To the design office,

We buy for a group of municipal housing companies, schools and cemeteries. Their caretakers can no longer keep up with the grass, so we will tender for a robotic lawn mower, 4,000 a year. Most lawns are under 3,000 m² and should be gone over completely at least every second day. They are bumpy, have banks of up to 40%, and are full of trees and benches.

The mower cuts 290 mm wide and runs six hours on a charge. Our grounds offices want to see where each machine is, and to set the cutting height anywhere from 30 to 50 mm from their desks. One caretaker must be able to carry it, so 12 kg at most. It must pass under benches and fit our winter racks: no more than 600 mm long, 430 mm wide and 300 mm high.

Children play on these lawns. The mower must meet EN 50636-2-107, and the blade must stand still within 2 s of someone lifting the machine or pressing stop. Without its key it must not start. When it drives into something ahead, it must notice and turn away unharmed.

It lives outdoors and gets hosed down: IP55. The boundary wires are already in the ground. The docks are bought separately. They give 29.4 V and 8 A through two sprung contacts, 52 mm between centres, which press on the front of the machine 88 mm above the ground.

We want a middle-priced machine: price counts for as much as quality in the tender. Caretakers must be able to change blades and wheels with hand tools. The maker is a plastics moulder that assembles by hand at benches and has no stamping press.

Kind regards,
Purchasing, municipal grounds

## Design

## What the lawn asks of the machine

I design for 10 kg, or 98 N. Four cases size the structure:

- **Bank of 40%:** 98 × sin 21.8° = 36 N along the slope.
- **Bump at full speed:** about 9 kg moves behind the bumper.
- **Stone against the blade guard:** I take the machine's weight, 98 N, at the middle of the skirt's front.
- **All the weight on one front wheel:** 98 N again.

Covering 3,000 m² needs speed as well as width. At 0.336 m/s a 290 mm cut sweeps 350 m² an hour. Three cycles a day of six hours' mowing and about two hours' charging sweep 12,600 m² in two days, four times the lawn. Undirected mowing needs that overlap.

## Layout and the options that lose

The blade sits ahead of the drive axle. On the axle line it would take the place of the two gearmotors, each 114 mm long, which lie end to end with 18 mm between them.

| Choice | Taken | Rejected, and why |
|---|---|---|
| Steering | Two driven rear wheels, two casters | Steered front wheel: needs another actuator and can't turn on the spot between trees |
| Nose | One bumper that carries the casters, slides and rocks | Floating hood over fixed casters: feels the bump, but a hump still lifts a drive wheel |
| Blade | Fixed four-point star | Swinging razor blades: less power, but small blades to replace often across a large fleet |
| Cutting height | Motor and lead screw | Hand knob: the office can't reach it |

## Climbing

Each wheel has a 30 W brushless motor and a 150:1 planetary gearbox: 6,500 / 150 = 43 rpm on a 148 mm wheel. Rated torque is 0.044 × 150 × 0.7 = 4.6 Nm, which I round down to 4.5. The bank needs 36 × 0.074 / 2 = 1.3 Nm a wheel, so grip is the limit, not torque. I estimate that two thirds of the weight rests on the drive wheels, which then need a grip of about 0.6. Hence two rows of 16 rubber spikes, 14.5 mm high.

A 6801 bearing in the wheel flange stands 24.5 mm from the tyre's middle and takes the wheel load close to where it acts.

## One shaft for bumps and humps

The bumper hangs on a hollow shaft in two ball bushes. It rocks 7° each way. With the casters 130 mm from the middle, one can stand 2 × 130 × sin 7° = 32 mm above the other with all four wheels down.

A hit at the bumper's corner acts 145 mm off the shaft. In plain bushes 72 mm long overall, at a friction of 0.2, drag would eat 2 × 0.2 × 145 / 72 = 0.8 of the push. Ball bushes avoid that, but need a hardened, ground shaft.

The spring (1.9 mm wire, 5.5 N/mm) starts at 16 N and ends at 71 N after 10 mm, so it takes 0.44 J. The bump brings 0.5 × 9 × 0.336² = 0.51 J. The rest lands on stop posts in the tub, so the wheels must brake as soon as the magnet on the sensor arm reports a hit. That happens at 2 mm and 27 N, below the 33 N that the tyres can push at a grip of 0.5. Wheels still driving would add up to 33 N × 10 mm = 0.33 J, so the posts' strength is to be worked out.

Each caster stem drops 10 mm when the mower is lifted, and its magnet leaves a reed sensor. With all weight on one caster, the 8 mm stem sees at most 98 × 45 mm = 4.4 Nm, or 88 MPa.

## Cutting and lifting

A 120 W motor drives the star directly at 3,000 rpm. Both flanks of each point are ground, so reversing brings fresh edges into use. The guard rises with the blade, and its skirt ends 6 to 8 mm below it at every height.

The motor carrier slides on two 8 mm rods. The stone case gives 98 N × 152 mm = 15 Nm about the guide sleeves' upper ends, or 7.5 Nm a rod. At the top of travel the rod bends with 7.5 × 35 / 59 = 4.4 Nm, or 88 MPa. Both rod ends are held, by base and bridge.

At an efficiency of 0.125 the M8 screw gives 2π × 0.24 Nm × 0.125 / 1.25 mm = 150 N against 19 N of deck. It holds its height without power. The 35 mm of travel takes 17 s.

## Keeping water out

A 3.5 mm cord squeezed to 2.75 mm seals the lid under 14 screws. Rubber bellows close the two moving passages, and lip seals the wheel shafts and blade spindle. The bumper stays open and drains.

## Pieces and how they are made

At 4,000 a year moulds pay for the shaped pieces. Flat metal is laser-cut, since there is no stamping press.

| Pieces | Material | Process and what it asks |
|---|---|---|
| Tub, lid, cover, bumper, tray, stop cap | ASA, for sun and rain | Moulded; draft, 2 to 3 mm main walls |
| Lift base, bridge, carrier, flanges, guide | PA6-GF30, for stiffness | Moulded; bearing seats bored afterwards |
| Guard | PP, tough in a knock | Moulded; ribs and teeth draw downward |
| Wheel discs; caster hubs | PP-GF30; PA6 | Moulded |
| Tyres; bellows | Natural rubber; EPDM | Moulded |
| Wheel and caster caps | TPE | Moulded |
| Blade | Stainless 420 | Laser-cut, hardened, ground |
| Bumper shaft | Stainless 420 | Turned, milled, hardened, ground |
| Rods, lead screw, collars | Stainless 303 | Turned |
| Caster stems | Stainless 304 | Bent rod |
| Bushes; guide sleeves | Acetal | Moulded; turned |

Motors, gearboxes, packs, radio, switches, bearings and seals are bought.

## Power, leads and stopping

Two 25.9 V, 7 Ah packs hold 363 Wh. At an average of 43 W that is 8.4 h, and 6.7 h once they are worn to 80%. Packs of 5 Ah would fall from 6.0 h to 4.8 h. Either kind has 14 cells of the same size, so the larger charge takes no more room.

The stop switch and both lift sensors open the relay that feeds all drives. At rest the relay puts a resistor across the drive rail, which brakes the motors without the processor. The key switch cuts the relay's supply.

Lifting only the rear leaves the casters standing and both lift sensors shut. The accelerometer alone feels it, through the processor, and up to 372 × sin 21.8° = 138 mm the tilt could be a bank's. A lift sensor at the drive wheels must be added.

The bumper feels nothing behind the machine. The controller therefore stops the blade before the mower backs up, and waits until the blade motor's Hall sensors report a standstill. This costs some mowing time and charge.

The charge and lift-sensor leads pass through the shaft's 8 mm bore. Combs along the tub walls hold them apart from the deck.

## Assembly and service

The tub takes sensor board, bumper guide and wheel drives. Then come deck bellows, lift frame, carrier and bridge. The bumper is built on the bench and pushed into its guide, and the sensor arm drops into the shaft's slots to keep it in. Packs, tray, main board and lid follow; boss, guard, blade and wheels go on last.

A caretaker changes the blade with four M5 screws, a drive wheel with one screw under its cap, and a caster wheel with one nut under its cap. These threads are locked with adhesive, which has to be renewed. A pack is workshop work: 14 lid screws, then the tray with the main board.

## Check against the brief

| Target | Verdict |
|---|---|
| 600 × 430 × 300 mm | Met: 534 × 386 × 263 mm |
| 12 kg | Met: 10 kg |
| 290 mm cut | Met: 2 × 145 mm |
| 30 to 50 mm height | Met: 25 to 60 mm |
| Six hours | 8.4 h by the sum above with new packs, and 2 × 25.9 × 7 × 0.8 / 43 = 6.7 h with packs worn to 80%. Wheel brakes, which may draw 5 W in all, would leave worn packs 2 × 25.9 × 7 × 0.8 / 48 = 6.0 h and no reserve, and restarting the blade each time the mower has backed up would then take them below six hours. The brakes must draw less or the packs hold more; to be worked out, then tested |
| 3,000 m² every second day | Missed along walls; otherwise to be tested |
| 40% bank | Torque met; grip on wet grass to be tested; standing still missed, for want of wheel brakes |
| Blade still within 2 s | Missed if the processor fails, at an estimated 3.6 s, and not assured when only the rear is lifted; otherwise to be tested |
| Bump ahead | To be tested |
| IP55, EN 50636-2-107 | To be tested |
| Dock | Height and spacing met: contacts 52 mm apart, flat from 85 to 92 mm above the ground. They lie 13 mm behind the nose tip, so the reach of the dock's springs is to be tested. Voltage met: 7 cells × 4.2 V = 29.4 V. Of the 8 A each pack takes 4 A, which its maker has to confirm |
| Boundary wire | Two coils on the sensor board; to be tested |
| No start without key | Met by the circuit |
| Position and height from the office | Hardware fitted; software to be tested |
| Blade and wheels by hand tools | Met, with fresh thread adhesive |
| Middle price | Not costed; pieces, moulds and bench time to be priced before the tender |

The weak spots that stay open:

- The blade has no slip clutch. Whether boss and motor shaft stand a stone's blow is to be worked out; if not, a clutch must be added.
- A 48 mm strip between blade tip and outer wheel face stays uncut along walls; the buyer must be asked whether trimming by hand will do.
- The motor trough hangs 44 mm above the lawn and brushes the grass at higher cuts. If it drags at 50 mm, larger wheels must raise it.

## Blade run-on and creeping

- The resistor alone leaves the blade coasting for an estimated 3.6 s. The processor must short its windings to meet 2 s. A relay must do this through its rest contacts instead; braking current and stopping time are to be worked out and tested.
- There is no holding brake, so a stopped mower creeps on a steep bank. Each wheel motor needs a spring-closed one that holds at least 1.3 / 150 = 0.009 Nm at its shaft; its room between the motors and its draw on the packs are to be worked out.

The model that follows lacks this relay, the wheel brakes and the rear lift sensor, and can't be released without them.

design.py (build123d, millimetres) builds the pieces and their assembly, and ends with product, the parts list, where each made piece names the folder of its shop programs. Its other words: bodies: what moves as one, the first standing still; joins: how the copies of a body hold; joints: a tree, each at 0 in the pose drawn; lifted: off the floor for this move; stops: copies that meet at the end of a range; couples: gears, screws, belts and cables; rolls: how it runs on the floor; springs: their two ends; cables: drawn only; order: each copy with the way it comes from, and how far; show: about six seconds of the product at work; along: threaded on before the wire is fixed; slings: cloth or cord fast to two bodies; in_place: wound, tied or threaded where it sits; yearly: how many are made in a year; spec: the ratings, loads, sizes and flows of such a product; turn: leaves its place by turning; drives: what moves each axis; tools: tool points with their payload; unit: two parts of one bought reducer or screw. Part 1 of 3:

FILE: design.py
"""Robotic lawn mower: two driven spiked wheels, a rocking bumper on two casters, a 290 mm star blade on a powered lift.

x runs rearward from the drive axle, y across, z up from the lawn.
"""
import functools
import math

from build123d import *


ADD, CUT, KEEP = Mode.ADD, Mode.SUBTRACT, Mode.INTERSECT
SIDES = (-1, 1)  # left, right


def both(spots):
    """The spots of the right side, and their twins on the left."""
    return [(x, side * y) for side in SIDES for x, y in spots]


def round_about(radius, count, first=0, centre=(0, 0)):
    """Spots evenly spaced on a circle."""
    turns = [math.radians(first + 360 * k / count) for k in range(count)]
    return [(centre[0] + radius * math.cos(t), centre[1] + radius * math.sin(t)) for t in turns]


def whole(half):
    """A symmetric outline from the corners (x, y, radius) of its right half, front to rear."""
    return [(x, -y, r) for x, y, r in half if y] + half[::-1]


def oblong(x0, x1, y0, y1, radius):
    return [(x0, y0, radius), (x1, y0, radius), (x1, y1, radius), (x0, y1, radius)]


# Mouldings in general
WALL, SHELL = 3, 2.5  # walls of the sealed chassis; of the other mouldings
DRAFT, RIB_DRAFT = 1, 0.5
BOSS, PILOT, CLEAR = 8, 2.8, 4  # for 3.5 thread-forming screws
SMALL_BOSS, SMALL_PILOT, SMALL_CLEAR = 6.4, 2.3, 3.2  # for 2.9 thread-forming screws
SEAT_GRIP = 0.04  # a seat in a moulding is bored so much under its bearing's radius
PCB = 1.6

# Tub
FLOOR_Z, STEP_Z, RAIL_Z, RIM_Z = 100, 147, 167, 183
NOSE_X, BACK_X, TUB_Y = -330, 30, 125
TUB_FRONT = [(NOSE_X, 36, 20), (-297, 82, 20), (-152, 82, 20), (-108, TUB_Y, 20)]
TUB = whole(TUB_FRONT + [(55, TUB_Y, 8), (55, 80, 8), (41, 62, 8)])
TUB_LOW = whole(TUB_FRONT + [(BACK_X, TUB_Y, 10)])
TROUGH_Y, TROUGH_Z = 114, 44
TROUGH = oblong(-BACK_X, BACK_X, -TROUGH_Y, TROUGH_Y, 5)
RING_POCKET = 16  # width of the pocket over each motor ring; a block one wall wider on both sides shuts it from the weather
FRAME_Y, FRAME_BACK = 140, 64
FRAME_FRONT = [(-352, 45, 60), (-347, 82, 60), (-331, FRAME_Y, 8)]
FRAME = whole(FRAME_FRONT + [(FRAME_BACK, FRAME_Y, 14)])
EAR_X, EAR_Z, EAR_Y, ARCH_Z, BAND_Z = -299, 122, 114, 172, 110
WINDOW = [(EAR_X + 1.3, 104, 1), (-273, 104, 3), (-266, 98, 3), (-158, 98, 8), (-133, 123, 2), (EAR_X + 1.3, 123, 2)]
SEAL_LINE, SEAL_CORD, SEAL_GAP, GROOVE_H = 0.5, 3.5, 2.75, 4.5
LID_SCREWS = both([(-321, 64.5), (-255, 90.5), (-178, 90.5), (-95, 133.5), (-38, 133.5), (42, 133.5), (49.5, 45)])
VENT = (39, -84)
KEY_SWITCH, KEY_SWITCH_D, KEY_SWITCH_L, KEY_TURN = (42, 88), 12, 18, 90  # the safety key hangs under the rear step
COMB_X, COMB_Y, COMB_Z, COMB_H, WAIST_Y = (-222, -172), 73, 160, 12, 79.5  # slots that hold the leads along the narrow walls

# Lid, pod and cover
LID_RIM = whole([(-345, 41, 30), (-301, 103, 12), (-274, 103, 6), (-267, 97, 6), (-158, 97, 14), (-114, FRAME_Y, 20), (FRAME_BACK, FRAME_Y, 14)])
LEDGE_Z, LID_GAP = 201, 0.5
# The cover's middle line as (x, z, fall toward the sides): a hump, and behind a crease the flat tail
COVER_HUMP = [(-430, 204, 3), (-377, 213.5, 3), (-293, 227, 3), (-230, 234.5, 3), (-170, 241, 3), (-119, 245, 3), (-67, 248, 3), (-24, 244, 3), (4, 236.5, 3.5), (28, 227, 4.5)]
COVER_TAIL = [COVER_HUMP[-1], (55, 225, 7), (85, 223, 9)]
COVER = whole([(-418, 0, 90), (-407, 36, 8), (-378, 56, 10), (-359, 123, 18), (-286, 131, 14), (-277, 92, 14), (-170, 90, 16), (-120, 150, 20), (62, 142, 14), (73, 0, 600)])
COVER_T, ROOF_DROP = 3, 15
COVER_SEATS = [((-305, 50), 211.8), ((-90, 100), 233), ((43, 98), 211.6)]  # spot and height
POD, POD_Z, POD_DRAFT, KEY_RECESS = oblong(-287, -140, -46, 46, 13), 258, 1.5, 1
KEY_PANEL = oblong(-282, -145, -41, 41, 8)
STOP_X, STOP_D, STOP_Z, STOP_TOP, STOP_STROKE = -236, 42, 253, 263, 2
KEYS, KEY_D = both([(-209, 26), (-173, 26)]), 22
UNDER_POD, FILM_T, KEY_HOLE, DRAIN_W = POD_Z - WALL - 0.5, 0.25, 20, 3
LAMPS, LAMP_D = both([(-203, 9), (-196, 9)]) + [(-181, 0)], 3.5
PROBES, PROBE_WINDOW = both([(-271, 6)]), oblong(-278, -264, -19, 19, 3)
KEYPAD, KEYPAD_Z, KEYPAD_SCREWS = oblong(-216, -150, -37, 37, 3), 247.3, both([(-191, 32)]) + [(-155, 0)]
RADIO_X, RADIO_Z, RADIO_EARS = -55, 219, 40

# Drive wheels: sizes along the axle count outward from the inner face of the wheel
WHEEL_R, WHEEL_Y, TYRE_W, ROW_W = 74, 160, 28, 9
SPIKES, SPIKE_ROOT, SPIKE_TIP, TREAD_R = 16, 13, 5.5, 59.5
RIM_R, LIP_R, CAP_R, HUB_FLOOR, TYRE_KEYS, TYRE_STRETCH = 52, 56, 23.5, 22, 8, 0.03
PAD_Y, FLANGE_T, NOSE_L, FLANGE_BOLT = 123, 4, 34, 20.5
GEARBOX_D, GEARBOX_L, WHEEL_MOTOR_L, GEAR_RATIO = 42, 60, 54, 150
GEARBOX_HOLES, AXLE_D, AXLE_HEX = round_about(17.5, 4), 12, 10
AXLE_PLAY = 0.02  # the gearbox is ordered with an f7 shaft, over which the wheel's bearing slides
FLANGE_HOLES = both([(-FLANGE_BOLT, FLANGE_BOLT), (FLANGE_BOLT, FLANGE_BOLT)])

# Bumper and its shaft
BUMPER = whole([(-460, 0, 90), (-452, 37, 6), (-441, 47, 6), (-411, 147, 7), (-363, 147, 10), (-365, 122, 30), (-381, 72, 40), (-402, 40, 25), (-410, 0, 60)])
BUMPER_Z, PAD_Z, SEAM_Z, CHIN_Z = 98, 153, 157, 76
BUMPER_TOP, BUMPER_SLOPE, BUMPER_BEVEL = (-452, 170), 7, (4, 2)
DIP, DIP_DEPTH, CREASE_LEAN = whole([(-475, 19, 0), (-350, 130, 0)]), 1.6, 65  # the middle of the top lies below its wings
NOSE_PAD = whole([(-462, 0, 90), (-455.5, 28, 2), (-446, 28, 0)])
CHIN_X, CHIN_Y, CHIN_R, SCOOP_Z = (-445, -418), 35, 9, 118
BUMPER_SCREWS, TOWER_Z = both([(-419, 64), (-390, 106)]), 155
TONGUE_X = (-411.5, -409.1)
CHIN_DRAINS, DRAINS = [oblong(-442, -434, y - 2, y + 2, 1.5) for y in (-5, 5)], both([(-423.5, 5), (-405, 84)])
CONTACT_Y, CONTACT_W, CONTACT_T, CONTACT_X, CONTACT_TOP = 26, 10, 1, -428, 92
CONTACT_FRONT, CONTACT_TAIL = CHIN_X[0] - 0.4, 7
POST_L, POST_HEX, POST_SPIGOT, SPIGOT_L, POST_THREAD, POST_DRILL = 28, 8, 6.4, SHELL + 0.1, 8.5, 11
SHAFT_Z, SHAFT_D, JOURNAL_D, JOURNAL_PLAY, SHAFT_BORE = 146, 18, 13, 0.06, 8
SHAFT_X, SPRING_X, ARM_X, SHAFT_END, ARM_T = -442, -390, -288, -276, 8
SADDLE_X, CLAMP_Y, CLAMP_W, CLAMP_T, CLAMP_DEPTH, ARM_FLAT = -429, 13.5, 14, 5, 3.5, 1
CLAMP_Z, CLAMP_SCREWS = SHAFT_Z + SHAFT_D / 2 - CLAMP_DEPTH, both([(SADDLE_X, CLAMP_Y)])
CLAMP_FLAT = (SADDLE_X - CLAMP_W / 2 - 0.1, SADDLE_X + CLAMP_W / 2 + 0.1)
GUIDE_X, GUIDE_PAD_X, GUIDE_D, GUIDE_BOLT, GUIDE_SEAL, SPRING_WASHER = -360, -339, 29, 17.5, 32, 1.5
GUIDE_HOLES = both([(-GUIDE_BOLT, GUIDE_BOLT), (GUIDE_BOLT, GUIDE_BOLT)])
BUMPER_WEB_X, NOSE_WEB_X, CLAMP_GAP, ARM_FLOAT = -439.5, -308, 0.3, 0.3
BUMP, ROCK, WING_H, LEDGE_Y, POST_Y, FINGER_L, BUMPER_MAGNET = 10, 7, 8, 62, 22, 27.5, (5, 3)
FORK_Y, FORK_TOP, MAGNET_Y, ARM_SCREW = 15, 14, 11, 2.5
SPRING_WIRE, SPRING_FREE = 1.9, 31.5
BUMP_TRIP = 2  # the stroke at which the Hall sensors report a hit
SENSOR_BOARD, SENSOR_Z, SENSOR_SCREWS = oblong(-305, -274, -55, 55, 3), 112, both([(-294, 24)])

# Casters: sizes along the axle count outward from the middle of the wheel
SWIVEL_X, SWIVEL_Y, TRAIL = -394, 130, 22
CASTER_R, CASTER_W, CASTER_RIM, CASTER_CAP, CASTER_GROOVES = 40, 32, 35, 22, 14
STEM_D, STEM_BEND, STEM_TOP, STEM_TIP, STEM_THREADS = 8, 12, 162.5, 14.5, (13, 7)
STEM_KNEE, STEM_ELBOW = 93, (-7, 35, 74)
SWIVEL_Z, COLLAR_L, BEARING_GAP = (110.5, 140), 8, 4
BUSH_D, BUSH_L, BUSH_FLANGE = 11, 7, 1.5
# When the mower is lifted each stem drops, and the magnet in its tip leaves a reed sensor
STEM_DROP, STEM_MAGNET, REED_Z, REED_X, REED_EAR, REED_PITCH = 10, (4, 3), STEM_TOP + 1.5, SWIVEL_X + 6, 8.5, 14
REED_SCREWS = both([(REED_X + way * REED_PITCH / 2, SWIVEL_Y - REED_EAR) for way in SIDES])

# Cutting deck: x counts from the blade's axis
BLADE_X, BLADE_Z, CUT_HEIGHTS = -190, 40, (25, 60)
BLADE_R, BLADE_T, BLADE_WAIST, BLADE_TIP, EDGE_L, EDGE_ANGLE = 145, 2, 52, 6, 50, 25
BLADE_HOLES, BLADE_PILOT, PILOT_H = round_about(15, 4, 45), 12, 1.8
BOSS_D, BOSS_NECK, BOSS_FLANGE, BOSS_TOP, SPINDLE_END, SET_SCREW_Z = 44, 24, 12, 72, 52, 64
GUARD = whole([(-160, 33, 30), (-118, 124, 20), (-67, 154, 20), (107, 173, 14), (153, 72, 30)])
GUARD_BAND, GUARD_Z, BAND_LEAN = 56, 74, 28
CROWN_X, CROWN_R, GUARD_FALL = 100, 140, 5.5  # the roof is level within this circle, and falls from it
SKIRT_LINE, TOOTH_PITCH, TOOTH_H, COMB_STEP, COMB_SLOTS = [(-112, 34), (-70, 34), (98, 32)], 7, 4, 5, 19  # 17 above the ground at the lowest cut
COMB_FIRST, COMB_RIB_R = 180 - COMB_STEP * (COMB_SLOTS - 1) / 2, BLADE_R + 5  # a rib backs each tooth of the comb
SLOTS, SLOT_W = [((-78, 70), (-51, 134)), ((-45, 64), (-22, 143)), ((-12, 63), (5, 147)), ((12, 69), (29, 149)), ((41, 77), (53, 151))], 7
BOWED_SLOT, GUARD_EYE = ((71, 83), (78, 117), (79, 153)), (-101, 78)
GUARD_RING, GUARD_RIB_Z, GUARD_RIBS = 34.5, 54, [(0, 0), (35, 35), (100, 81), (150, 150), (160, 162.5), (170, 172.5), (180, 180)]  # each rib by its angles at the ring and at the rim
GUARD_SCREWS, SPINDLE_HOLES = round_about(29.5, 4, 45), round_about(19, 4)
SPINDLE_Z, SPINDLE_D, SPINDLE_FLAT, BLADE_MOTOR_D, BLADE_MOTOR_L = 88, 12, 0.5, 57, 70

# Lift
WELL_R, WELL_Z, BASE_Z, BASE_TOP = 54, 134, 135.6, 139
CARRIER_R, LUG_Z, CUP_FLOOR = 35, (163.5, 182), 3.5
CUP_Z, WEB_SPREAD, WEB_OFFSET = LUG_Z[1], 14, 7  # each web leaves the cup so many degrees beside its lug, and meets it so far from its axis
LEAD_POST, LEAD_POST_D, LEAD_POST_Z = (43, -27), 4, 228  # on the bridge; it keeps the blade motor's lead off the lift wheel
ROD_R, ROD_ANGLE, ROD_D, ROD_Z, SOCKET, SOCKET_FLOOR = 48, 60, 8, (139.5, 213.5), 7.5, 3.9
SLEEVE_D, SLEEVE_L, SLEEVE_PLAY, SLEEVE_GROOVE, CLIP_Z, BRIDGE_Z, BRIDGE_T = 12, 22.5, 0.1, (10, 1.25), LUG_Z[1] + 0.2, 210, 4  # the groove takes an E-clip DIN 6799 10
RODS, HOME_X, HOME_Y = both(round_about(ROD_R, 1, ROD_ANGLE)), -44, 7
BASE_SCREW_R, BASE_ANGLES = 64, (0, 45, 135, 180, 225, 315)  # closer at front and rear, where no gusset stiffens the base over the bellows' flange
BASE_SCREWS = [round_about(BASE_SCREW_R, 1, angle)[0] for angle in BASE_ANGLES]
FRONT_RIB, FRONT_RIB_H = (-WELL_R, 17), 3.5  # its corner; it backs the seal ahead of the home sensor
PILLAR_X, PILLAR_Y, GUSSET_X, GUSSET_Y = RODS[0][0], 59, (-45, 49), 53
PILLARS = both([(PILLAR_X, PILLAR_Y)])
LEAD, THREAD_Z, END_FLOAT, JOURNAL, GEAR_Z, GEAR_W = 1.25, (144, 205), 0.4, 6, 215, 5
SCREW_SEAT_D, SEAT_LEAD_IN = 13.03, 0.5  # the outer rings of the lead screw's 686 bearings slide into their seats
MODULE, PINION_TEETH, WHEEL_TEETH, BACKLASH = 1, 20, 40, 0.15
LIFT_MOTOR = (ROD_R, MODULE * (PINION_TEETH + WHEEL_TEETH) / 2)
LIFT_MOTOR_HOLES, LIFT_SHAFT = round_about(8.5, 2), 4
CUFF_Z, CUFF_R, CUFF_BEAD, FOLDS, DECK_WALL = (75, 82.5), 33.9, 2, 4, 1.9
NUT_D, NUT_L, NUT_FLANGE, NUT_FLANGE_D = 12, 7.5, 2, 16

# Packs, tray and main board
PACK, PACK_X, PACK_Y, PACK_Z, FOAM_T, FOAM_SQUEEZE = (132, 70, 40), -40.5, 66, 108, 6, 2
CRADLE_X, FENCE_L, PACK_RAILS, SHELF_X = (-95, -30), 12, (PACK_Y - 20, PACK_Y + 20), 22
PACK_FENCES = [(x, PACK_Y + way * ((PACK[1] + FENCE_L) / 2 + 0.5)) for x, way in ((CRADLE_X[0], -1), (CRADLE_X[1], -1), (CRADLE_X[1], 1))]
TRAY, TRAY_Z = whole([(-103, 117, 6), (48, 117, 6), (48, 97, 4), (34, 97, 4)]), 160
TRAY_TOWERS, TRAY_BOSSES, TRAY_WINDOW = both([(-85, 110)]), both([(41, 104)]), oblong(3, 27, -50, 50, 6)
MAIN_BOARD, MAIN_Z, MAIN_SCREWS = oblong(-100, 0, -102, 102, 3), 170, [(x, y) for x in (-95, -5) for y in (-97, 0, 97)]
THICK_PINS = {"charger": (5, 1.8), "key": (3.96, 1.7)}  # pitch and hole of the XT30 and JST VH headers


# Sketches and features that many pieces share

def outline(corners, grow=0):
    """A face from corners (x, y, radius), grown outward by so much."""
    area = sum(a[0] * b[1] - b[0] * a[1] for a, b in zip(corners, corners[1:] + corners[:1]))
    corners = corners if area > 0 else corners[::-1]
    spots, ends, edges = [Vector(c[0], c[1]) for c in corners], [], []
    for k, corner in enumerate(corners):
        come, go = (spots[k] - spots[k - 1]).normalized(), (spots[(k + 1) % len(spots)] - spots[k]).normalized()
        turn = math.atan2(come.cross(go).Z, come.dot(go))
        out = Vector(come.Y + go.Y, -come.X - go.X).normalized()
        tip = spots[k] + out * (grow / math.cos(turn / 2))
        radius = max(corner[2] + math.copysign(1, turn) * grow, 1) if len(corner) > 2 and corner[2] else 0
        reach = radius * abs(math.tan(turn / 2))
        ends.append((tip - come * reach, tip + go * reach, tip - out * math.copysign(radius / math.cos(turn / 2) - radius, turn)))
    for k, (start, end, middle) in enumerate(ends):
        edges.append(Edge.make_line(ends[k - 1][1], start))
        if (end - start).length > 1e-6:
            edges.append(Edge.make_three_point_arc(start, middle, end))
    return Face(Wire(edges))


def prism(corners, z0, z1, grow=0, draft=DRAFT, mode=ADD, plane=Plane.XY):
    """Extrudes an outline from z0 to z1; it narrows on the way by its draft."""
    face = plane.offset(z0) * outline(corners, grow)
    extrude(face if z1 > z0 else -face, abs(z1 - z0), taper=draft, mode=mode)


def pins(spots, z0, z1, d, draft=0, mode=ADD, plane=Plane.XY):
    """Round pins or holes from z0 to z1: d across at z1, and wider at z0 by their draft."""
    height, taper = abs(z1 - z0), abs(z1 - z0) * math.tan(math.radians(draft))
    with Locations([plane.location * Pos(x, y, (z0 + z1) / 2) * Rot(0 if z1 > z0 else 180, 0, 0) for x, y in spots]):
        Cone(d / 2 + taper, d / 2, height, mode=mode) if draft else Cylinder(d / 2, height, mode=mode)


def bosses(spots, root, tip, depth, d=BOSS, pilot=PILOT, plane=Plane.XY):
    """Screw bosses with their pilot holes."""
    pins(spots, root, tip, d, RIB_DRAFT, plane=plane)
    pins(spots, tip, tip + math.copysign(depth, root - tip), pilot - lean(depth, RIB_DRAFT), RIB_DRAFT, CUT, plane)


def rib(a, b, root, tip, thick=1.8, mode=ADD, plane=Plane.XY):
    """A drafted rib from a to b, so thick at its tip."""
    a, b = Vector(a), Vector(b)
    side = Vector(a.Y - b.Y, b.X - a.X).normalized() * (thick / 2)
    corners = [(p.X, p.Y) for p in (a - side, b - side, b + side, a + side)]
    prism(corners, root, tip, abs(tip - root) * math.tan(math.radians(RIB_DRAFT)), RIB_DRAFT, mode, plane)


def web(x, knee, reach, root, tip, mode=ADD):
    """A rib across the nose; beyond y = knee its ends turn forward by reach (x, y), to meet the walls square."""
    half = [(x - 0.9, knee - 0.45, 0), (x + reach[0] - 0.55, knee + reach[1] - 0.7, 0), (x + reach[0] + 0.55, knee + reach[1] + 0.7, 0), (x + 0.9, knee + 0.45, 0)]
    prism(whole(half), root, tip, lean(tip - root, RIB_DRAFT), RIB_DRAFT, mode)


def turned(profile, mode=ADD):
    """Revolves a profile of (r, z) or (r, z, radius) about z."""
    revolve(Plane.XZ * outline(profile), Axis.Z, mode=mode)


def across(profile, y0, y1, mode=ADD):
    """Extrudes a side view of (x, z) from y0 to y1."""
    extrude(Plane.XZ.offset(-y0) * outline(profile), y1 - y0, dir=(0, 1, 0), mode=mode)


def flatted(d, flat):
    """The section of a shaft with a flat toward +x."""
    with BuildSketch() as section:
        Circle(d / 2)
        with Locations((d - flat, 0)):
            Rectangle(d, d, mode=CUT)
    return section.sketch


def countersinks(spots, face, back, d):
    """Holes for countersunk screws, whose heads lie flush with the face."""
    pins(spots, face, face + math.copysign(0.62 * d, back - face), d, 45, CUT)
    pins(spots, face, back, 1.125 * d, mode=CUT)


def magnet_seat(spot, face, way, magnet, plane=Plane.XY):
    """A drilled seat for a disc magnet, with the drill's point."""
    d, floor = magnet[0], face + way * magnet[1]
    pins([spot], face, floor, d + 0.1, mode=CUT, plane=plane)
    pins([spot], floor, floor + way * 0.3 * d, 0.1, 59, CUT, plane)


def hexagon(across_flats):
    return round_about(across_flats / math.sqrt(3), 6)


def lean(height, draft=DRAFT):
    return height * math.tan(math.radians(draft))


def on_deck(spots):
    return [(BLADE_X + x, y) for x, y in spots]


def axle_plane(side):
    """On the drive axle, looking outward."""
    return Plane((0, 0, WHEEL_R), x_dir=(1, 0, 0), z_dir=(0, side, 0))


SHAFT_PLANE = Plane((0, 0, SHAFT_Z), x_dir=(0, 0, 1), z_dir=(1, 0, 0))  # along the bumper shaft, x up
CENTRE = [(0, 0)]


def notch(d, x0, x1, mode):
    """A U about the bumper shaft's axis, open upward."""
    pins(CENTRE, x0, x1, d, mode=mode, plane=SHAFT_PLANE)
    prism([(0, -d / 2), (15, -d / 2 - 0.3), (15, d / 2 + 0.3), (0, d / 2)], x0, x1, draft=0, mode=mode, plane=SHAFT_PLANE)


# Chassis

@functools.cache
def tub_room():
    """The sealed room inside the tub, before its fittings."""
    with BuildPart() as room:
        for corners, top, bottom in ((TUB, RIM_Z, STEP_Z + WALL), (TUB_LOW, STEP_Z + WALL, FLOOR_Z + WALL), (TROUGH, FLOOR_Z + WALL, TROUGH_Z + WALL)):
            prism(corners, top, bottom, -WALL - lean(RIM_Z - top))
        prism(oblong(-RING_POCKET / 2, RING_POCKET / 2, 5.2 - TUB_Y, TUB_Y - 5.2, 1), FLOOR_Z + WALL, FLOOR_Z - 1.8)  # cores out the top of each motor ring
        pins(on_deck(CENTRE), FLOOR_Z, WELL_Z, 2 * (WELL_R + WALL), DRAFT, CUT)
        # A web from wall to wall props the bumper guide's inner end
        web(NOSE_WEB_X, 43, (-14, 10), FLOOR_Z, SHAFT_Z + 8, CUT)
        notch(GUIDE_D - 0.1, NOSE_WEB_X - 3, NOSE_WEB_X + 3, ADD)
    return room.part


def make_tub():
    plate_z, floor = RIM_Z - WALL, FLOOR_Z + WALL
    with BuildPart() as tub:
        # Frame: side rails, and an ear at each front corner, all open below
        prism(FRAME, RIM_Z, EAR_Z, draft=1.5)  # the ears lean back less, so that their cores draw
        across([(EAR_X, EAR_Z - 1), (80, EAR_Z - 1), (80, RAIL_Z), (EAR_X + 1, RAIL_Z)], -150, 150, CUT)
        prism(oblong(-360, -310, -EAR_Y, EAR_Y, 0), EAR_Z - 1, ARCH_Z, mode=CUT)
        prism(oblong(-360, -310, -GUIDE_BOLT - 7, GUIDE_BOLT + 7, 0), ARCH_Z, plate_z, mode=CUT)  # way out for the side core
        prism(whole(FRAME_FRONT + [(EAR_X, FRAME_Y, 0)]), EAR_Z, plate_z, -3.4, RIB_DRAFT, CUT)
        prism(whole([(EAR_X - 1.4, FRAME_Y, 0), (FRAME_BACK, FRAME_Y, 14)]), RAIL_Z, plate_z, -2.4, RIB_DRAFT, CUT)
        for side in SIDES:
            window = [(x, side * y, r) for x, y, r in WINDOW]
            prism(window, plate_z + 1, RAIL_Z, SHELL, RIB_DRAFT)
            prism(window, RAIL_Z, RIM_Z, 0.2, RIB_DRAFT, CUT)
        # Body: a step at the rear, the floor, and the trough for the wheel motors
        for corners, top, bottom in ((TUB, RIM_Z, STEP_Z), (TUB_LOW, STEP_Z, BAND_Z), (TROUGH, BAND_Z, TROUGH_Z)):
            prism(corners, top, bottom, -lean(RIM_Z - top))
        prism(TUB_LOW, BAND_Z, FLOOR_Z, -lean(RIM_Z - BAND_Z) - 0.6)
        # Rings and bosses for the wheel flanges and the bumper guide
        for side in SIDES:
            pins(CENTRE, TROUGH_Y - WALL, PAD_Y, GEARBOX_D + 8.4, DRAFT, plane=axle_plane(side))
            for x, width in ((-FLANGE_BOLT, 4), (0, RING_POCKET + 2 * WALL), (FLANGE_BOLT, 4)):
                prism(oblong(x - width / 2, x + width / 2, *sorted((side * (TROUGH_Y - WALL), side * (PAD_Y - 1.5))), 0), FLOOR_Z, WHEEL_R + FLANGE_BOLT + 2)
            bosses(FLANGE_HOLES, TROUGH_Y - WALL, PAD_Y, 10.5, plane=axle_plane(side))
            pins(CENTRE, PAD_Y, TROUGH_Y - 8, GEARBOX_D + 0.6, RIB_DRAFT, CUT, axle_plane(side))
            pins(CENTRE, PAD_Y, PAD_Y - 0.7, GEARBOX_D + 0.6, 45, CUT, axle_plane(side))
        pins(CENTRE, NOSE_X + 2, GUIDE_PAD_X, GUIDE_D + 8.4, DRAFT, plane=SHAFT_PLANE)
        bosses(GUIDE_HOLES, NOSE_X + 2, GUIDE_PAD_X, 10, plane=SHAFT_PLANE)
        pins(CENTRE, GUIDE_PAD_X, NOSE_X + 6, GUIDE_D + 0.3, RIB_DRAFT, CUT, SHAFT_PLANE)
        add(tub_room(), mode=CUT)
        # Groove for the seal cord, and the holes for the lid's screws
        prism(TUB, RIM_Z, RIM_Z + GROOVE_H, SEAL_LINE + 3.5)
        prism(TUB, RIM_Z + GROOVE_H, RIM_Z, SEAL_LINE + 2.2, mode=CUT)
        prism(TUB, RIM_Z, RIM_Z + GROOVE_H, SEAL_LINE - 2.1)
        prism(TUB, RIM_Z + GROOVE_H, RIM_Z, -WALL + lean(GROOVE_H), mode=CUT)
        pins(LID_SCREWS, plate_z, RIM_Z, CLEAR, mode=CUT)
        # Well for the cutting deck
        pins(on_deck(CENTRE), FLOOR_Z, WELL_Z, 2 * WELL_R, DRAFT, CUT)
        for spot, angle in zip(on_deck(BASE_SCREWS), BASE_ANGLES):
            rib(spot, *on_deck(round_about(WELL_R + 2, 1, angle)), floor, WELL_Z - 3)
        bosses(on_deck(BASE_SCREWS), floor, BASE_Z, 14.5)
        pins(on_deck(BASE_SCREWS), FLOOR_Z, BASE_Z - 17.5, 3.6, DRAFT, CUT)
        # Cradle for the packs: two rails under each, and two shelves behind the motors for its tail. Hollow towers and bosses for the tray
        for x in CRADLE_X:
            rib((x, -PACK_Y - 36), (x, PACK_Y + 36), floor, PACK_Z)
        for x, y in both([(SHELF_X, y) for y in PACK_RAILS]):
            rib((CRADLE_X[0], y), (CRADLE_X[1], y), floor, PACK_Z)
            rib((x, y), (BACK_X - 3.5, y), TROUGH_Z + WALL, PACK_Z, 1.6)
        for x, y in both(PACK_FENCES):
            rib((x, y - FENCE_L / 2), (x, y + FENCE_L / 2), floor, PACK_Z + 14)
        for side in SIDES:
            rib((PACK_X - PACK[0] / 2 - 1.9, side * (PACK_Y - 20)), (PACK_X - PACK[0] / 2 - 1.9, side * (PACK_Y + 20)), floor, PACK_Z + 14, 2.4)
        pins(TRAY_TOWERS, floor, TRAY_Z - 11, 12, DRAFT)
        pins(TRAY_TOWERS, FLOOR_Z, TRAY_Z - 13.5, 7, DRAFT, CUT)
        bosses(TRAY_TOWERS, TRAY_Z - 11, TRAY_Z, 11.5)
        bosses(TRAY_BOSSES, STEP_Z + WALL, TRAY_Z, 11.2)
        pins([VENT], STEP_Z, STEP_Z + WALL, 5, mode=CUT)
        pins([KEY_SWITCH], STEP_Z, STEP_Z + WALL, KEY_SWITCH_D + 0.2, mode=CUT)  # panel hole of a 12 mm switch
        # Sensor board bosses, the ledges and posts that stop the bumper's rock and slide, and the cable combs
        bosses(SENSOR_SCREWS, floor, SENSOR_Z, 9, SMALL_BOSS, SMALL_PILOT)
        ledge, stop_x = SHAFT_Z - WING_H / 2 / math.cos(math.radians(ROCK)) - lean(LEDGE_Y + 1, ROCK), ARM_X + ARM_T + BUMP + 1.1
        for side in SIDES:
            rib((ARM_X - 2, side * LEDGE_Y), (stop_x + 1, side * LEDGE_Y), floor, ledge, 2)
            rib((ARM_X + ARM_T + 1, side * LEDGE_Y), (ARM_X + ARM_T + 1, side * WAIST_Y), floor, ledge - 5)
            rib((stop_x, side * (POST_Y - 6)), (stop_x, side * (POST_Y + 6)), floor, SHAFT_Z + 7, 2)
            rib((stop_x, side * POST_Y), (stop_x + 16, side * POST_Y), floor, SHAFT_Z + 5, 2)
            for x in COMB_X:
                rib((x, side * (COMB_Y - 5)), (x, side * WAIST_Y), floor, COMB_Z + COMB_H, 1.6)
                rib((x - 2, side * COMB_Y), (x + 2, side * COMB_Y), COMB_Z + COMB_H, COMB_Z, 3.6, CUT)
    return tub.part


@functools.cache
def under_cover(drop, crowned=True):
    """All that lies below the cover's line, lowered by drop; the lid's roof follows it without crown or crease."""
    def side_view(y, share):
        runs = [COVER_HUMP, COVER_TAIL] if crowned else [COVER_HUMP + COVER_TAIL[1:]]
        lines = [[(x, y, z - drop - share * fall) for x, z, fall in run] for run in runs]
        nose, tail = lines[0][0], lines[-1][-1]
        corners = [tail, (tail[0], y, 120), (nose[0], y, 120), nose]
        return Face(Wire([*map(Edge.make_spline, lines), *(Edge.make_line(a, b) for a, b in zip(corners, corners[1:]))]))

    with BuildPart() as below:
        if crowned:
            loft([side_view(-170, 1), side_view(0, 0), side_view(170, 1)])
        else:
            extrude(side_view(-170, 0), 340, dir=(0, 1, 0))
    return below.part


@functools.cache
def lid_form(inset):
    """The raised body of the lid with its pod: the outside, or with an inset the room inside."""
    with BuildPart() as form:
        start = RIM_Z if inset else LEDGE_Z - 1
        prism(TUB, start, POD_Z, SEAL_LINE + 1.5 - inset + lean(LEDGE_Z - 1 - start))
        add(under_cover(ROOF_DROP + inset, False), mode=KEEP)
        if not inset:
            fillet([e for e in form.faces().filter_by(GeomType.EXTRUSION).edges()], 3)
        top = POD_Z - (inset and inset + 0.5)
        prism(POD, LEDGE_Z, top, lean(POD_Z - LEDGE_Z, POD_DRAFT) - inset, POD_DRAFT)
        fillet(form.edges().group_by(Axis.Z)[-1], 1 if inset else 2.5)
    return form.part


def make_lid():
    with BuildPart() as lid:
        # Skirt and ledge, with the tongue that presses the seal cord
        prism(LID_RIM, RIM_Z + LID_GAP, LEDGE_Z, draft=1.5)
        fillet(lid.edges().group_by(Axis.Z)[-1], 2)
        prism(LID_RIM, RIM_Z + LID_GAP, LEDGE_Z - SHELL, -SHELL, 1.5, CUT)
        prism(TUB, LEDGE_Z - 1, RIM_Z + SEAL_GAP, SEAL_LINE + 1.5)
        bosses(LID_SCREWS, LEDGE_Z - SHELL, RIM_Z, 15)
        add(lid_form(0))
        for spot, z in COVER_SEATS:
            pins(both([spot]), z - 6, z, 15, 3)
        add(lid_form(WALL), mode=CUT)
        # Seats for the cover's screws
        for spot, z in COVER_SEATS:
            pins(both([spot]), z - 9, z - SHELL, 10, 3, CUT)
            pins(both([spot]), z - SHELL, z, CLEAR, mode=CUT)
        # Pod: recess for the keypad, cup for the stop switch, holes for keys, lamps and rain probes
        pins([(STOP_X, 0)], UNDER_POD, STOP_Z - SHELL, STOP_D + 6, 3)
        rib((STOP_X, STOP_D / 2), (STOP_X, POD[2][1] - 1.5), UNDER_POD, STOP_Z - SHELL, DRAIN_W + 4.4)
        prism(KEY_PANEL, POD_Z, POD_Z - KEY_RECESS, 0.5, 0, CUT)
        pins([(STOP_X, 0)], POD_Z, STOP_Z, STOP_D + 1.2, 3, CUT)
        pins([(STOP_X, 0)], STOP_Z, STOP_Z - SHELL, 16.2, mode=CUT)  # panel hole of a 16 mm switch
        rib((STOP_X, STOP_D / 2 - 2), (STOP_X, POD[2][1] + 2), POD_Z, STOP_Z, DRAIN_W, CUT)  # drains the cup
        pins(KEYS, POD_Z, UNDER_POD, KEY_HOLE, mode=CUT)
        pins(LAMPS + PROBES, POD_Z, UNDER_POD, 3.2, mode=CUT)
        bosses(KEYPAD_SCREWS, UNDER_POD, KEYPAD_Z, 8.4, SMALL_BOSS, SMALL_PILOT)
        bosses(both([(RADIO_X, RADIO_EARS)]), 231, RADIO_Z, 11.2)
    return lid.part


def make_cover():
    with BuildPart() as cover:
        prism(COVER, 190, POD_Z, draft=0)
        prism(POD, 190, POD_Z, 2, 0, CUT)
        add(under_cover(0), mode=KEEP)
        add(under_cover(COVER_T), mode=CUT)
        for spot, z in COVER_SEATS:
            skin = cover.part.find_intersection_points(Axis((*spot, 0), (0, 0, 1)))[0][0].Z
            bosses(both([spot]), skin + 1.5, z, 10.3)
    return cover.part


def key_layer(thick):
    prism(KEY_PANEL, 0, thick, draft=0)
    pins([(STOP_X, 0)], 0, thick, STOP_D + 2, mode=CUT)
    prism(PROBE_WINDOW, 0, thick, draft=0, mode=CUT)
    pins(LAMPS, 0, thick, LAMP_D, mode=CUT)


def make_key_film():
    """The sealing layer of the keypad: a finger bends it on to a key."""
    with BuildPart() as film:
        key_layer(FILM_T)
    return film.part


def make_key_overlay():
    """The top layer of the keypad: its windows lead the finger to the keys."""
    with BuildPart() as overlay:
        key_layer(KEY_RECESS - FILM_T)
        pins(KEYS, 0, KEY_RECESS, KEY_D, mode=CUT)
    return overlay.part


def make_stop_cap():
    """Its skirt lands on the lid just after the switch has opened, and takes a blow off the plunger."""
    r, top, foot = STOP_D / 2, STOP_TOP - STOP_Z, STOP_STROKE + 0.3
    with BuildPart() as cap:
        turned([(0, top), (8, top), (r - 0.2, top - 1, 2.5), (r, foot), (r - 1.8, foot), (r - 2, top - 2.8, 1), (8, top - 2), (0, top - 2)])
        pins(CENTRE, top - 2, top - 4.8, 13, DRAFT)
        pins(CENTRE, top - 4.8, top - 2, 10.1, mode=CUT)
    return cap.part


def make_tray():
    top, foot = TRAY_Z + SHELL, PACK_Z + PACK[2] + FOAM_T - FOAM_SQUEEZE
    with BuildPart() as tray:
        prism(TRAY, TRAY_Z, top)
        prism(TRAY_WINDOW, TRAY_Z, top, draft=0, mode=CUT)
        prism(oblong(-85, -15, -24, 24, 6), TRAY_Z, top, draft=0, mode=CUT)
        for side in SIDES:
            for y in (PACK_Y - 12, PACK_Y + 6, PACK_Y + 24):
                rib((-98, side * y), (-4, side * y), TRAY_Z, foot)
        for x in (-90, -10):
            rib((x, -102), (x, 102), TRAY_Z, foot + FOAM_SQUEEZE + 0.5)
        bosses(MAIN_SCREWS, top, MAIN_Z, 8.6, SMALL_BOSS, SMALL_PILOT)
        pins(TRAY_TOWERS + TRAY_BOSSES, TRAY_Z, top, CLEAR, mode=CUT)
    return tray.part


FOAM = oblong(-50, 50, -24, 24, 4)


def make_pack_foam():
    with BuildPart() as foam:
        prism(FOAM, 0, FOAM_T, draft=0)
    return foam.part


def board(corners, holes):
    with BuildPart() as laminate:
        prism(corners, 0, PCB, draft=0)
        pins(holes, 0, PCB, SMALL_CLEAR, mode=CUT)
    return laminate.part


def make_main_board():
    """With the holes for the thick pins of two sockets."""
    with BuildPart() as laminate:
        add(board(MAIN_BOARD, MAIN_SCREWS))
        for name, (pitch, d) in THICK_PINS.items():
            _, x, y, turn = MAIN_PLUGS[name]
            pins(round_about(pitch / 2, 2, turn, (x, y)), 0, PCB, d, mode=CUT)
    return laminate.part


def make_keypad_board():
    return board(KEYPAD, KEYPAD_SCREWS)


def make_sensor_board():
    return board(SENSOR_BOARD, SENSOR_SCREWS)


# Drive wheels

def make_wheel_disc():
    face = TYRE_W + 0.5
    with BuildPart() as disc:
        turned([(2.75, HUB_FLOOR), (CAP_R, HUB_FLOOR), (CAP_R + 0.1, face + 3), (CAP_R + 3, face + 3, 1), (CAP_R + 5, face + 1, 2), (RIM_R - 2, face, 2),
                (RIM_R + 0.5, face + 2.5, 1.5), (LIP_R - 0.1, face + 2.5, 1.5), (LIP_R, TYRE_W), (RIM_R, TYRE_W), (RIM_R - 0.3, 0), (RIM_R - 2.5, 0),
                (RIM_R - 2.8, face - SHELL, 1), (CAP_R + 2.8, face - 1.5, 1), (CAP_R + 2.5, HUB_FLOOR - SHELL, 1.5), (9, HUB_FLOOR - SHELL), (8.7, 0), (2.75, 0)])
        prism(hexagon(AXLE_HEX + 0.4), 0, HUB_FLOOR - SHELL, draft=RIB_DRAFT, mode=CUT)
        for inner, middle, outer in zip(*(round_about(r, TYRE_KEYS) for r in (8, CAP_R + 1.2, RIM_R - 1.6))):
            rib(inner, middle, HUB_FLOOR - 1, 5, 1.5)
            rib(middle, outer, face - 1, 5, 1.5)
        for foot, tip in zip(round_about(RIM_R - 1, TYRE_KEYS, 22.5), round_about(RIM_R + 1.6, TYRE_KEYS, 22.5)):
            rib(foot, tip, TYRE_W, 0, 3)
    return disc.part


TYRE_GROOVE = [(TREAD_R - 0.6, ROW_W + 1), (WHEEL_R + 1, ROW_W - 1), (WHEEL_R + 1, TYRE_W - ROW_W + 1), (TREAD_R - 0.6, TYRE_W - ROW_W - 1)]


def make_tyre():
    with BuildSketch() as row:
        Circle(TREAD_R)
        with PolarLocations(0, SPIKES):
            Polygon((TREAD_R - 2, -SPIKE_ROOT / 2), (WHEEL_R, -SPIKE_TIP / 2), (WHEEL_R, SPIKE_TIP / 2), (TREAD_R - 2, SPIKE_ROOT / 2), align=None)
        fillet([v for v in row.vertices() if math.hypot(v.X, v.Y) < TREAD_R + 1 and abs(v.Y) > 0.1], 5)
        Circle(WHEEL_R, mode=KEEP)
    with BuildPart() as tyre:
        extrude(row.sketch, TYRE_W)
        turned(TYRE_GROOVE, CUT)
        pins(CENTRE, TYRE_W, 0, 2 * RIM_R * (1 - TYRE_STRETCH), 0.6, CUT)
        for foot, tip in zip(round_about(RIM_R - 3, TYRE_KEYS, 22.5), round_about(RIM_R + 1.7, TYRE_KEYS, 22.5)):
            rib(foot, tip, TYRE_W, 0, 3.1, CUT)
    return tyre.part


def hub_cap(r, height, dome):
    """Soft, and a millimetre larger than its seat."""
    with BuildPart() as cap:
        turned([(0, height), (r / 3, height), (r - 0.8, height - dome), (r + 0.6, height - dome - 1), (r + 0.45, 1), (r - 0.4, 0), (r - 1.6, 0), (r - 1.8, height - dome - 1.8, 0.5), (r / 3, height - 1.8), (0, height - 1.8)])
    return cap.part


def make_wheel_cap():
    return hub_cap(CAP_R, 11, 1)


def make_wheel_flange():
    """Mounts the gearmotor on the tub and carries the wheel's bearing and lip seal."""
    edge = FLANGE_BOLT + 6
    with BuildPart() as flange:
        prism(oblong(-edge, edge, -edge, edge, 6), 0, FLANGE_T)
        pins(CENTRE, FLANGE_T, NOSE_L, 26.8, RIB_DRAFT)
        for foot, tip in zip(round_about(12.5, 4, 45), round_about(23.5, 4, 45)):
            rib(foot, tip, FLANGE_T, NOSE_L - 6, 2.2)
        turned([(0, 0), (11.05, 0), (11.05, 2.5), (9.4, NOSE_L - 12), (9.5, NOSE_L - 10), (10.5 - SEAT_GRIP, NOSE_L - 10), (10.5 - SEAT_GRIP, NOSE_L - 5), (10.8, NOSE_L - 5), (10.88, NOSE_L - 0.5), (11.4, NOSE_L), (0, NOSE_L)], CUT)
        turned([(22.15, 0), (24.85, 0), (24.8, 1.5), (22.2, 1.5)], CUT)  # groove for an O-ring 45 x 2
        pins(GEARBOX_HOLES, FLANGE_T, 0, 4.5, DRAFT, CUT)
        pins(FLANGE_HOLES, FLANGE_T, 0, CLEAR, DRAFT, CUT)
    return flange.part


# Bumper

@functools.cache
def bumper_form(inset):
    """The bumper's base below its pad line: the outside, or with an inset the room inside."""
    front, back = CHIN_X[0] + inset, CHIN_X[1] - inset
    with BuildPart() as form:
        prism(BUMPER, PAD_Z, BUMPER_Z + inset, -inset)
        if not inset:
            prism(NOSE_PAD, PAD_Z, BUMPER_Z)
        across([(-470, BUMPER_Z - 1), (front, BUMPER_Z - 1), (front - 0.2, BUMPER_Z + inset / 2), (-460 + inset, SCOOP_Z + inset / 2), (-470, SCOOP_Z + 12)], -60, 60, CUT)
    with BuildPart() as chin:
        prism(oblong(front - 0.4, back + 0.4, -CHIN_Y + inset, CHIN_Y - inset, 0), BUMPER_Z + 3, CHIN_Z + inset)
        fillet(chin.edges().group_by(Axis.Z)[0].sort_by(Axis.X)[0], CHIN_R - inset)
        add(form.part)
    return chin.part


def chin_drains():
    """Slots through the chin's floor and the foot of the web, which empty the pockets on both its sides."""
    for slot in CHIN_DRAINS:
        prism(slot, CHIN_Z - 1, CHIN_Z + 8, draft=2, mode=CUT)


def make_bumper_base():
    floor, swivels = BUMPER_Z + SHELL, both([(SWIVEL_X, SWIVEL_Y)])
    with BuildPart() as brace:
        web(BUMPER_WEB_X, 31, (-13, 13), CHIN_Z, PAD_Z - 1)
        add(bumper_form(SHELL / 2), mode=KEEP)
    with BuildPart() as base:
        add(bumper_form(0))
        add(bumper_form(SHELL), mode=CUT)
        # Rim, with a lip that locates the top
        prism(BUMPER, PAD_Z, SEAM_Z)
        prism(BUMPER, SEAM_Z, SEAM_Z + 2, -1.35)
        prism(BUMPER, SEAM_Z + 2, PAD_Z, -SHELL + lean(SEAM_Z + 2 - PAD_Z), mode=CUT)
        # Towers for the screws, and the tubes in which the casters swivel
        pins(BUMPER_SCREWS[::2], floor - 1, BUMPER_Z - 7, 15.4, DRAFT)
        pins(BUMPER_SCREWS, floor, TOWER_Z, 13.6, DRAFT)
        pins(BUMPER_SCREWS, BUMPER_Z - 7, TOWER_Z - SHELL, 9, DRAFT, CUT)
        pins(BUMPER_SCREWS, TOWER_Z - SHELL, TOWER_Z, CLEAR, mode=CUT)
        pins(swivels, floor, SWIVEL_Z[0] + SHELL, 22.4, DRAFT)
        pins(swivels, SWIVEL_Z[0], SWIVEL_Z[1], 16, RIB_DRAFT)
        for side in SIDES:
            rib((SWIVEL_X, side * (SWIVEL_Y - 6)), (BUMPER_SCREWS[-1][0], side * (BUMPER_SCREWS[-1][1] + 6.4)), floor, SWIVEL_Z[1] - 4)
            rib((SWIVEL_X + 6, side * SWIVEL_Y), (-366, side * SWIVEL_Y), floor, SWIVEL_Z[1] - 4)
        pins(swivels, BUMPER_Z, SWIVEL_Z[0], 17.6, DRAFT, CUT)
        pins(swivels, *SWIVEL_Z, BUSH_D, mode=CUT)
        # The shaft lies in a web, a saddle and the rear wall; two hollow posts take its clamp. Holes for the contact posts, and drains
        add(brace.part)
        rib((SADDLE_X, -CLAMP_Y + 1.8), (SADDLE_X, CLAMP_Y - 1.8), CHIN_Z + SHELL, SHAFT_Z, 2.4)
        pins(CLAMP_SCREWS, CHIN_Z + SHELL, CLAMP_Z - 16, 11, DRAFT)
        pins(CLAMP_SCREWS, CHIN_Z, CLAMP_Z - 18.5, 6.4, DRAFT, CUT)
        bosses(CLAMP_SCREWS, CLAMP_Z - 16, CLAMP_Z - CLAMP_GAP, 15.2)
        rib((SADDLE_X, 0), (-419.6, 0), CHIN_Z + SHELL, SHAFT_Z - SHAFT_D / 2 - 1, 1.6)
        rib((-421, 0), (-411.2, 0), floor, SHAFT_Z - SHAFT_D / 2 - 1, 1.6)
        for side in SIDES:
            rib((CONTACT_X, side * (CONTACT_Y + POST_HEX / 2 + 0.2)), (CONTACT_X, side * (CHIN_Y - 1.5)), CHIN_Z + SHELL, CHIN_Z + SHELL + 6, 4)  # keeps the post from turning
        notch(SHAFT_D, SHAFT_X, BOOT_CUFFS[0], CUT)
        pins(both([(CONTACT_X, CONTACT_Y)]), CHIN_Z, CHIN_Z + SHELL, POST_SPIGOT + 0.1, mode=CUT)
        chin_drains()
        pins(DRAINS[::2], CHIN_Z, CHIN_Z + SHELL, 3, mode=CUT)
        pins(DRAINS[1::2], BUMPER_Z, floor, 4, mode=CUT)
    return base.part


def roof_height(x):
    return BUMPER_TOP[1] + lean(x - BUMPER_TOP[0], BUMPER_SLOPE)

@functools.cache
def bumper_roof(inset):
    """The bumper's top, which rises to the rear, with a bevel round its wings and a crease across each: the outside, or the room inside."""
    roof = Plane((0, 0, roof_height(0) - inset), x_dir=(1, 0, lean(1, BUMPER_SLOPE)), z_dir=(-lean(1, BUMPER_SLOPE), 0, 1))
    dip = [(x / math.cos(math.radians(BUMPER_SLOPE)), y, r) for x, y, r in DIP]
    with BuildPart() as form:
        prism(BUMPER, SEAM_Z, 190, -inset, 2)
        split(bisect_by=roof, keep=Keep.BOTTOM)
        face = form.faces().sort_by(Axis.Z)[-1]
        chamfer(face.edges(), *((BUMPER_BEVEL[1],) * 2 if inset else BUMPER_BEVEL), reference=face)
        prism(dip, -DIP_DEPTH, 1, inset / 4, -CREASE_LEAN, CUT, roof)
    return form.part


def make_bumper_top():
    with BuildPart() as top:
        add(bumper_roof(0))
        add(bumper_roof(SHELL), mode=CUT)
        prism(BUMPER, SEAM_Z, SEAM_Z + 2.3, -1.15, mode=CUT)
        for (x, y), dip in zip(BUMPER_SCREWS[2:], (DIP_DEPTH, 0)):
            skin = roof_height(x) - dip - SHELL
            bosses(both([(x, y)]), skin + 1.5, TOWER_Z, skin - TOWER_Z - 0.5)
        for x, y in REED_SCREWS:
            bosses([(x, y)], roof_height(x) - SHELL + 1, REED_Z + SHELL, 7.7, SMALL_BOSS, SMALL_PILOT)
        # A tongue on a pad of the rear wall shuts the base's notch above the shaft
        prism(oblong(TONGUE_X[0] - 0.3, TONGUE_X[0] + 1.5, -SHAFT_D / 2 - 0.2, SHAFT_D / 2 + 0.2, 0), roof_height(TONGUE_X[0]) - 3, SEAM_Z + 3)
        prism(oblong(*TONGUE_X, 0.1 - SHAFT_D / 2, SHAFT_D / 2 - 0.1, 0), SEAM_Z + 3, SHAFT_Z + 4)
        pins(CENTRE, TONGUE_X[0] - 1, TONGUE_X[1] + 1, SHAFT_D + 0.4, mode=CUT, plane=SHAFT_PLANE)
    return top.part


CLAMP, CLAMP_HOLE = oblong(-CLAMP_W / 2, CLAMP_W / 2, -CLAMP_Y - 7.5, CLAMP_Y + 7.5, 3), 4.5


def make_shaft_clamp():
    """Bears on the shaft's flat: it holds the shaft in its saddle and keeps it from turning."""
    with BuildPart() as clamp:
        prism(CLAMP, 0, CLAMP_T, draft=0)
        pins(both([(0, CLAMP_Y)]), 0, CLAMP_T, CLAMP_HOLE, mode=CUT)
    return clamp.part


def make_charge_contact():
    """Wraps the front edge of the chin."""
    front, tail, t = CONTACT_FRONT, CONTACT_X + CONTACT_TAIL, CONTACT_T
    with BuildPart() as contact:
        across([(tail, CHIN_Z), (front, CHIN_Z, CHIN_R), (front, CONTACT_TOP), (front - t, CONTACT_TOP), (front - t, CHIN_Z - t, CHIN_R + t), (tail, CHIN_Z - t)], -CONTACT_W / 2, CONTACT_W / 2)
        pins([(CONTACT_X, 0)], CHIN_Z - t, CHIN_Z, 4.5, mode=CUT)
    return contact.part


def make_contact_post():
    """Its spigot is a little longer than the chin is thick, so that strip, post and terminal are screwed metal to metal; it holds the terminal above the bumper's floor."""
    with BuildPart() as post:
        prism(hexagon(POST_HEX), SPIGOT_L, POST_L, draft=0)
        turned([(0, 0), (POST_SPIGOT / 2 - 0.3, 0), (POST_SPIGOT / 2, 0.3), (POST_SPIGOT / 2, SPIGOT_L), (0, SPIGOT_L)])
        for end, way in ((0, 1), (POST_L, -1)):
            pins(CENTRE, end, end + way * POST_THREAD, 4, mode=CUT)
            pins(CENTRE, end, end + way * POST_DRILL, 3.3, mode=CUT)
    return post.part


ARM_SLOT = (ARM_X - ARM_FLOAT, ARM_X + ARM_T)


def make_bumper_shaft():
    """Hollow, for the leads; hardened and ground, for the balls of its bushes. The sensor arm straddles two slots near its end."""
    r, j = SHAFT_D / 2, JOURNAL_D / 2
    with BuildPart() as shaft:
        turned([(SHAFT_BORE / 2, SHAFT_X), (r - 0.5, SHAFT_X), (r, SHAFT_X + 0.5), (r, SPRING_X), (j, SPRING_X), (j, SHAFT_END - 0.7), (j - 0.7, SHAFT_END), (SHAFT_BORE / 2, SHAFT_END)])
        prism(oblong(r - CLAMP_DEPTH, r + 1, -r, r, 0), *CLAMP_FLAT, draft=0, mode=CUT)
        for way in SIDES:
            prism(oblong(-r, r, *sorted((way * (j - ARM_FLAT), way * r)), 0), *ARM_SLOT, draft=0, mode=CUT)
        pins([(0, ARM_X + ARM_T / 2)], 0, r, ARM_SCREW, mode=CUT, plane=Plane.YZ)
    return shaft.part


SHAFT_BUSH_D, SHAFT_BUSH_L, GUIDE_T = 23, 32, 3.5  # a slide and rotary ball bush, 13 x 23 x 32
GUIDE_BORE = SHAFT_BUSH_D - 2 * SEAT_GRIP
GUIDE_SEATS = [(GUIDE_X, GUIDE_X + SHAFT_BUSH_L), (ARM_X, ARM_X - SHAFT_BUSH_L - 0.5)]  # mouth and shoulder


def make_bumper_guide():
    edge, front, seal = GUIDE_BOLT + 5.5, GUIDE_PAD_X - GUIDE_T, GUIDE_SEAL / 2 + 1
    with BuildPart() as guide:
        prism(oblong(-edge, edge, -edge, edge, 5.5), GUIDE_PAD_X, front)
        pins(CENTRE, front, GUIDE_X, GUIDE_D - 0.3, RIB_DRAFT)
        pins(CENTRE, GUIDE_PAD_X, ARM_X, GUIDE_D - 0.8, RIB_DRAFT)
        for mouth, shoulder in GUIDE_SEATS:
            pins(CENTRE, mouth, shoulder, GUIDE_BORE, mode=CUT)
            pins(CENTRE, shoulder, (GUIDE_X + ARM_X) / 2, SHAFT_BUSH_D - 2.4, DRAFT, CUT)
        turned([(seal - 1.35, GUIDE_PAD_X), (seal + 1.35, GUIDE_PAD_X), (seal + 1.3, GUIDE_PAD_X - 1.5), (seal - 1.3, GUIDE_PAD_X - 1.5)], CUT)  # groove for an O-ring 32 x 2
        pins(GUIDE_HOLES, front, GUIDE_PAD_X, CLEAR, DRAFT, CUT)
    return guide.part


def make_bush():
    """A flanged plain bearing, in which a caster's stem turns and drops; the flange stands above z = 0."""
    r, bore, length = BUSH_D / 2 + 0.05, STEM_D / 2 + 0.1, BUSH_L - 0.5
    with BuildPart() as sleeve:
        turned([(bore + 0.4, BUSH_FLANGE), (r + 2, BUSH_FLANGE), (r + 2, 0), (r, 0), (r, 0.5 - length), (r - 0.3, -length), (bore, -length), (bore, BUSH_FLANGE - 0.4)])
    return sleeve.part


FORK_GAP = JOURNAL_D / 2 - ARM_FLAT + 0.15
ARM = whole([(JOURNAL_D / 2, FORK_GAP, 1.5), (2.5 - FINGER_L, FORK_GAP, 0), (-FINGER_L, FORK_GAP + 1.2, 0), (-FINGER_L, FORK_Y, 0.5), (-WING_H / 2, FORK_Y, 5),
             (-WING_H / 2, LEDGE_Y + 4, 1.5), (WING_H / 2, LEDGE_Y + 4, 1.5), (WING_H / 2, FORK_Y + 4, 6), (FORK_TOP, FORK_Y - 4, 5)])


def make_sensor_arm():
    """A fork that drops into the shaft's slots and so keeps the bumper in: its wings meet the ledges and posts in the tub, and one prong carries the magnet."""
    with BuildPart() as arm:
        prism(ARM, 0, ARM_T, draft=0)
        pins([(0, ARM_T / 2)], 0, FORK_TOP, ARM_SCREW + 0.4, mode=CUT, plane=Plane.YZ)
        magnet_seat((MAGNET_Y, ARM_T / 2), -FINGER_L, 1, BUMPER_MAGNET, Plane.YZ)
    return arm.part


def bellows(line, thick):
    """Revolves a zigzag wall; line is its inside, from one cuff to the other."""
    inside = [(r, z, 0.8 if 0 < k < len(line) - 1 else 0) for k, (r, z) in enumerate(line)]
    turned(inside + [(r + thick, z, bend) for r, z, bend in inside[::-1]])


BOOT_CUFFS, BOOT_RIDGES, BOOT_PITCH, BOOT_WALL, BOOT_STRETCH = (-404, -346), (14, 15.5, 17, 19, 20), 8.4, 1.6, 0.25


def boot_line():
    start, front, back = BOOT_CUFFS[0] + 9, SHAFT_D / 2 - BOOT_STRETCH, GUIDE_D / 2 - 0.15 - BOOT_STRETCH
    line = [(front, BOOT_CUFFS[0]), (front, start)]
    for k, ridge in enumerate(BOOT_RIDGES):
        line += [(ridge, start + (k + 0.5) * BOOT_PITCH), (ridge - 4.2 if k < len(BOOT_RIDGES) - 1 else back, start + (k + 1) * BOOT_PITCH)]
    return line + [(back, BOOT_CUFFS[1])]


def make_bumper_bellows():
    with BuildPart() as boot:
        bellows(boot_line(), BOOT_WALL)
    return boot.part


def make_bumper_spring():
    with BuildPart() as spring:
        pins(CENTRE, 0, GUIDE_X - SPRING_WASHER - SPRING_X, SHAFT_D)
        pins(CENTRE, 0, GUIDE_X - SPRING_WASHER - SPRING_X, SHAFT_D - 2 * SPRING_WIRE, mode=CUT)
    return spring.part


# Casters

def stem_corners(side):
    """The stem's centre line: down the swivel axis, round the inner face of the wheel and out through its hub."""
    x, y, z = STEM_ELBOW
    return [(0, 0, STEM_TOP), (0, 0, STEM_KNEE), (x, -side * y, z), (TRAIL, -side * y, CASTER_R), (TRAIL, side * STEM_TIP, CASTER_R)]


def make_right_stem():
    with BuildPart() as stem:
        with BuildLine() as line:
            FilletPolyline(*stem_corners(1), radius=STEM_BEND)
        with BuildSketch(Plane.XY.offset(STEM_TOP)):
            Circle(STEM_D / 2)
        sweep(path=line.wire())
        magnet_seat((0, 0), STEM_TOP, -1, STEM_MAGNET)
    return stem.part


def make_left_stem():
    with BuildPart() as stem:
        add(mirror(make_right_stem(), Plane.XZ, mode=Mode.PRIVATE))
    return stem.part


def make_caster_hub():
    half, seat, rim, bore = CASTER_W / 2, BEARING_GAP / 2, CASTER_RIM, 11 - SEAT_GRIP  # seats of two 608 bearings
    with BuildPart() as hub:
        turned([(9.5, -seat), (9.4, 0), (9.5, seat), (bore, seat), (bore, seat + 7), (CASTER_CAP, seat + 7), (CASTER_CAP + 0.1, half + 1.5), (rim + 0.9, half + 1.5, 1), (rim + 1, half - 0.5), (rim, half - 0.5),
                (rim - 0.3, -half), (rim - 2.4, -half), (rim - 2.7, half - 1, 1), (CASTER_CAP + 2.5, half - 1, 1), (CASTER_CAP + 2.3, seat + 4.5, 1.5), (13.8, seat + 4.5), (13.6, -seat - 7), (bore, -seat - 7), (bore, -seat)])
        for inner, middle, outer in zip(*(round_about(r, 6) for r in (12.5, CASTER_CAP + 1.2, rim - 1.5))):
            rib(inner, middle, seat + 5.5, -seat - 5, 1.4)
            rib(middle, outer, half, -seat - 5, 1.4)
    return hub.part


def make_caster_tyre():
    half, r, bore = CASTER_W / 2, CASTER_R, CASTER_RIM * (1 - TYRE_STRETCH)
    with BuildPart() as tyre:
        turned([(bore + 0.15, half - 0.5), (r - 2.3, half - 0.5, 1.5), (r + 0.4, 0, 25), (r - 2.3, -half, 1.5), (bore - 0.15, -half)])
        for way in SIDES:
            for foot, tip in zip(round_about(r - 2.6, CASTER_GROOVES, 13), round_about(r + 2, CASTER_GROOVES, 13)):
                rib(foot, tip, way * (half + 1), way * 2, 2.2, CUT)
    return tyre.part


def make_caster_cap():
    return hub_cap(CASTER_CAP, 9, 0.5)


COLLAR_D, COLLAR_NOSE, SPACER_D = 16, 1, 12


def make_collar():
    """Set on the stem by a screw; its nose bears on a bearing's inner ring only."""
    r, top = COLLAR_D / 2, COLLAR_L - COLLAR_NOSE
    with BuildPart() as collar:
        turned([(STEM_D / 2 + 0.05, 0), (r, 0), (r, top), (SPACER_D / 2, top), (SPACER_D / 2, COLLAR_L), (STEM_D / 2 + 0.05, COLLAR_L)])
        pins([(0, top / 2)], 0, COLLAR_D, 4, mode=CUT, plane=Plane.YZ)
    return collar.part


def make_caster_spacer():
    with BuildPart() as spacer:
        pins(CENTRE, 0, BEARING_GAP, SPACER_D)
        pins(CENTRE, 0, BEARING_GAP, STEM_D + 0.2, mode=CUT)
    return spacer.part
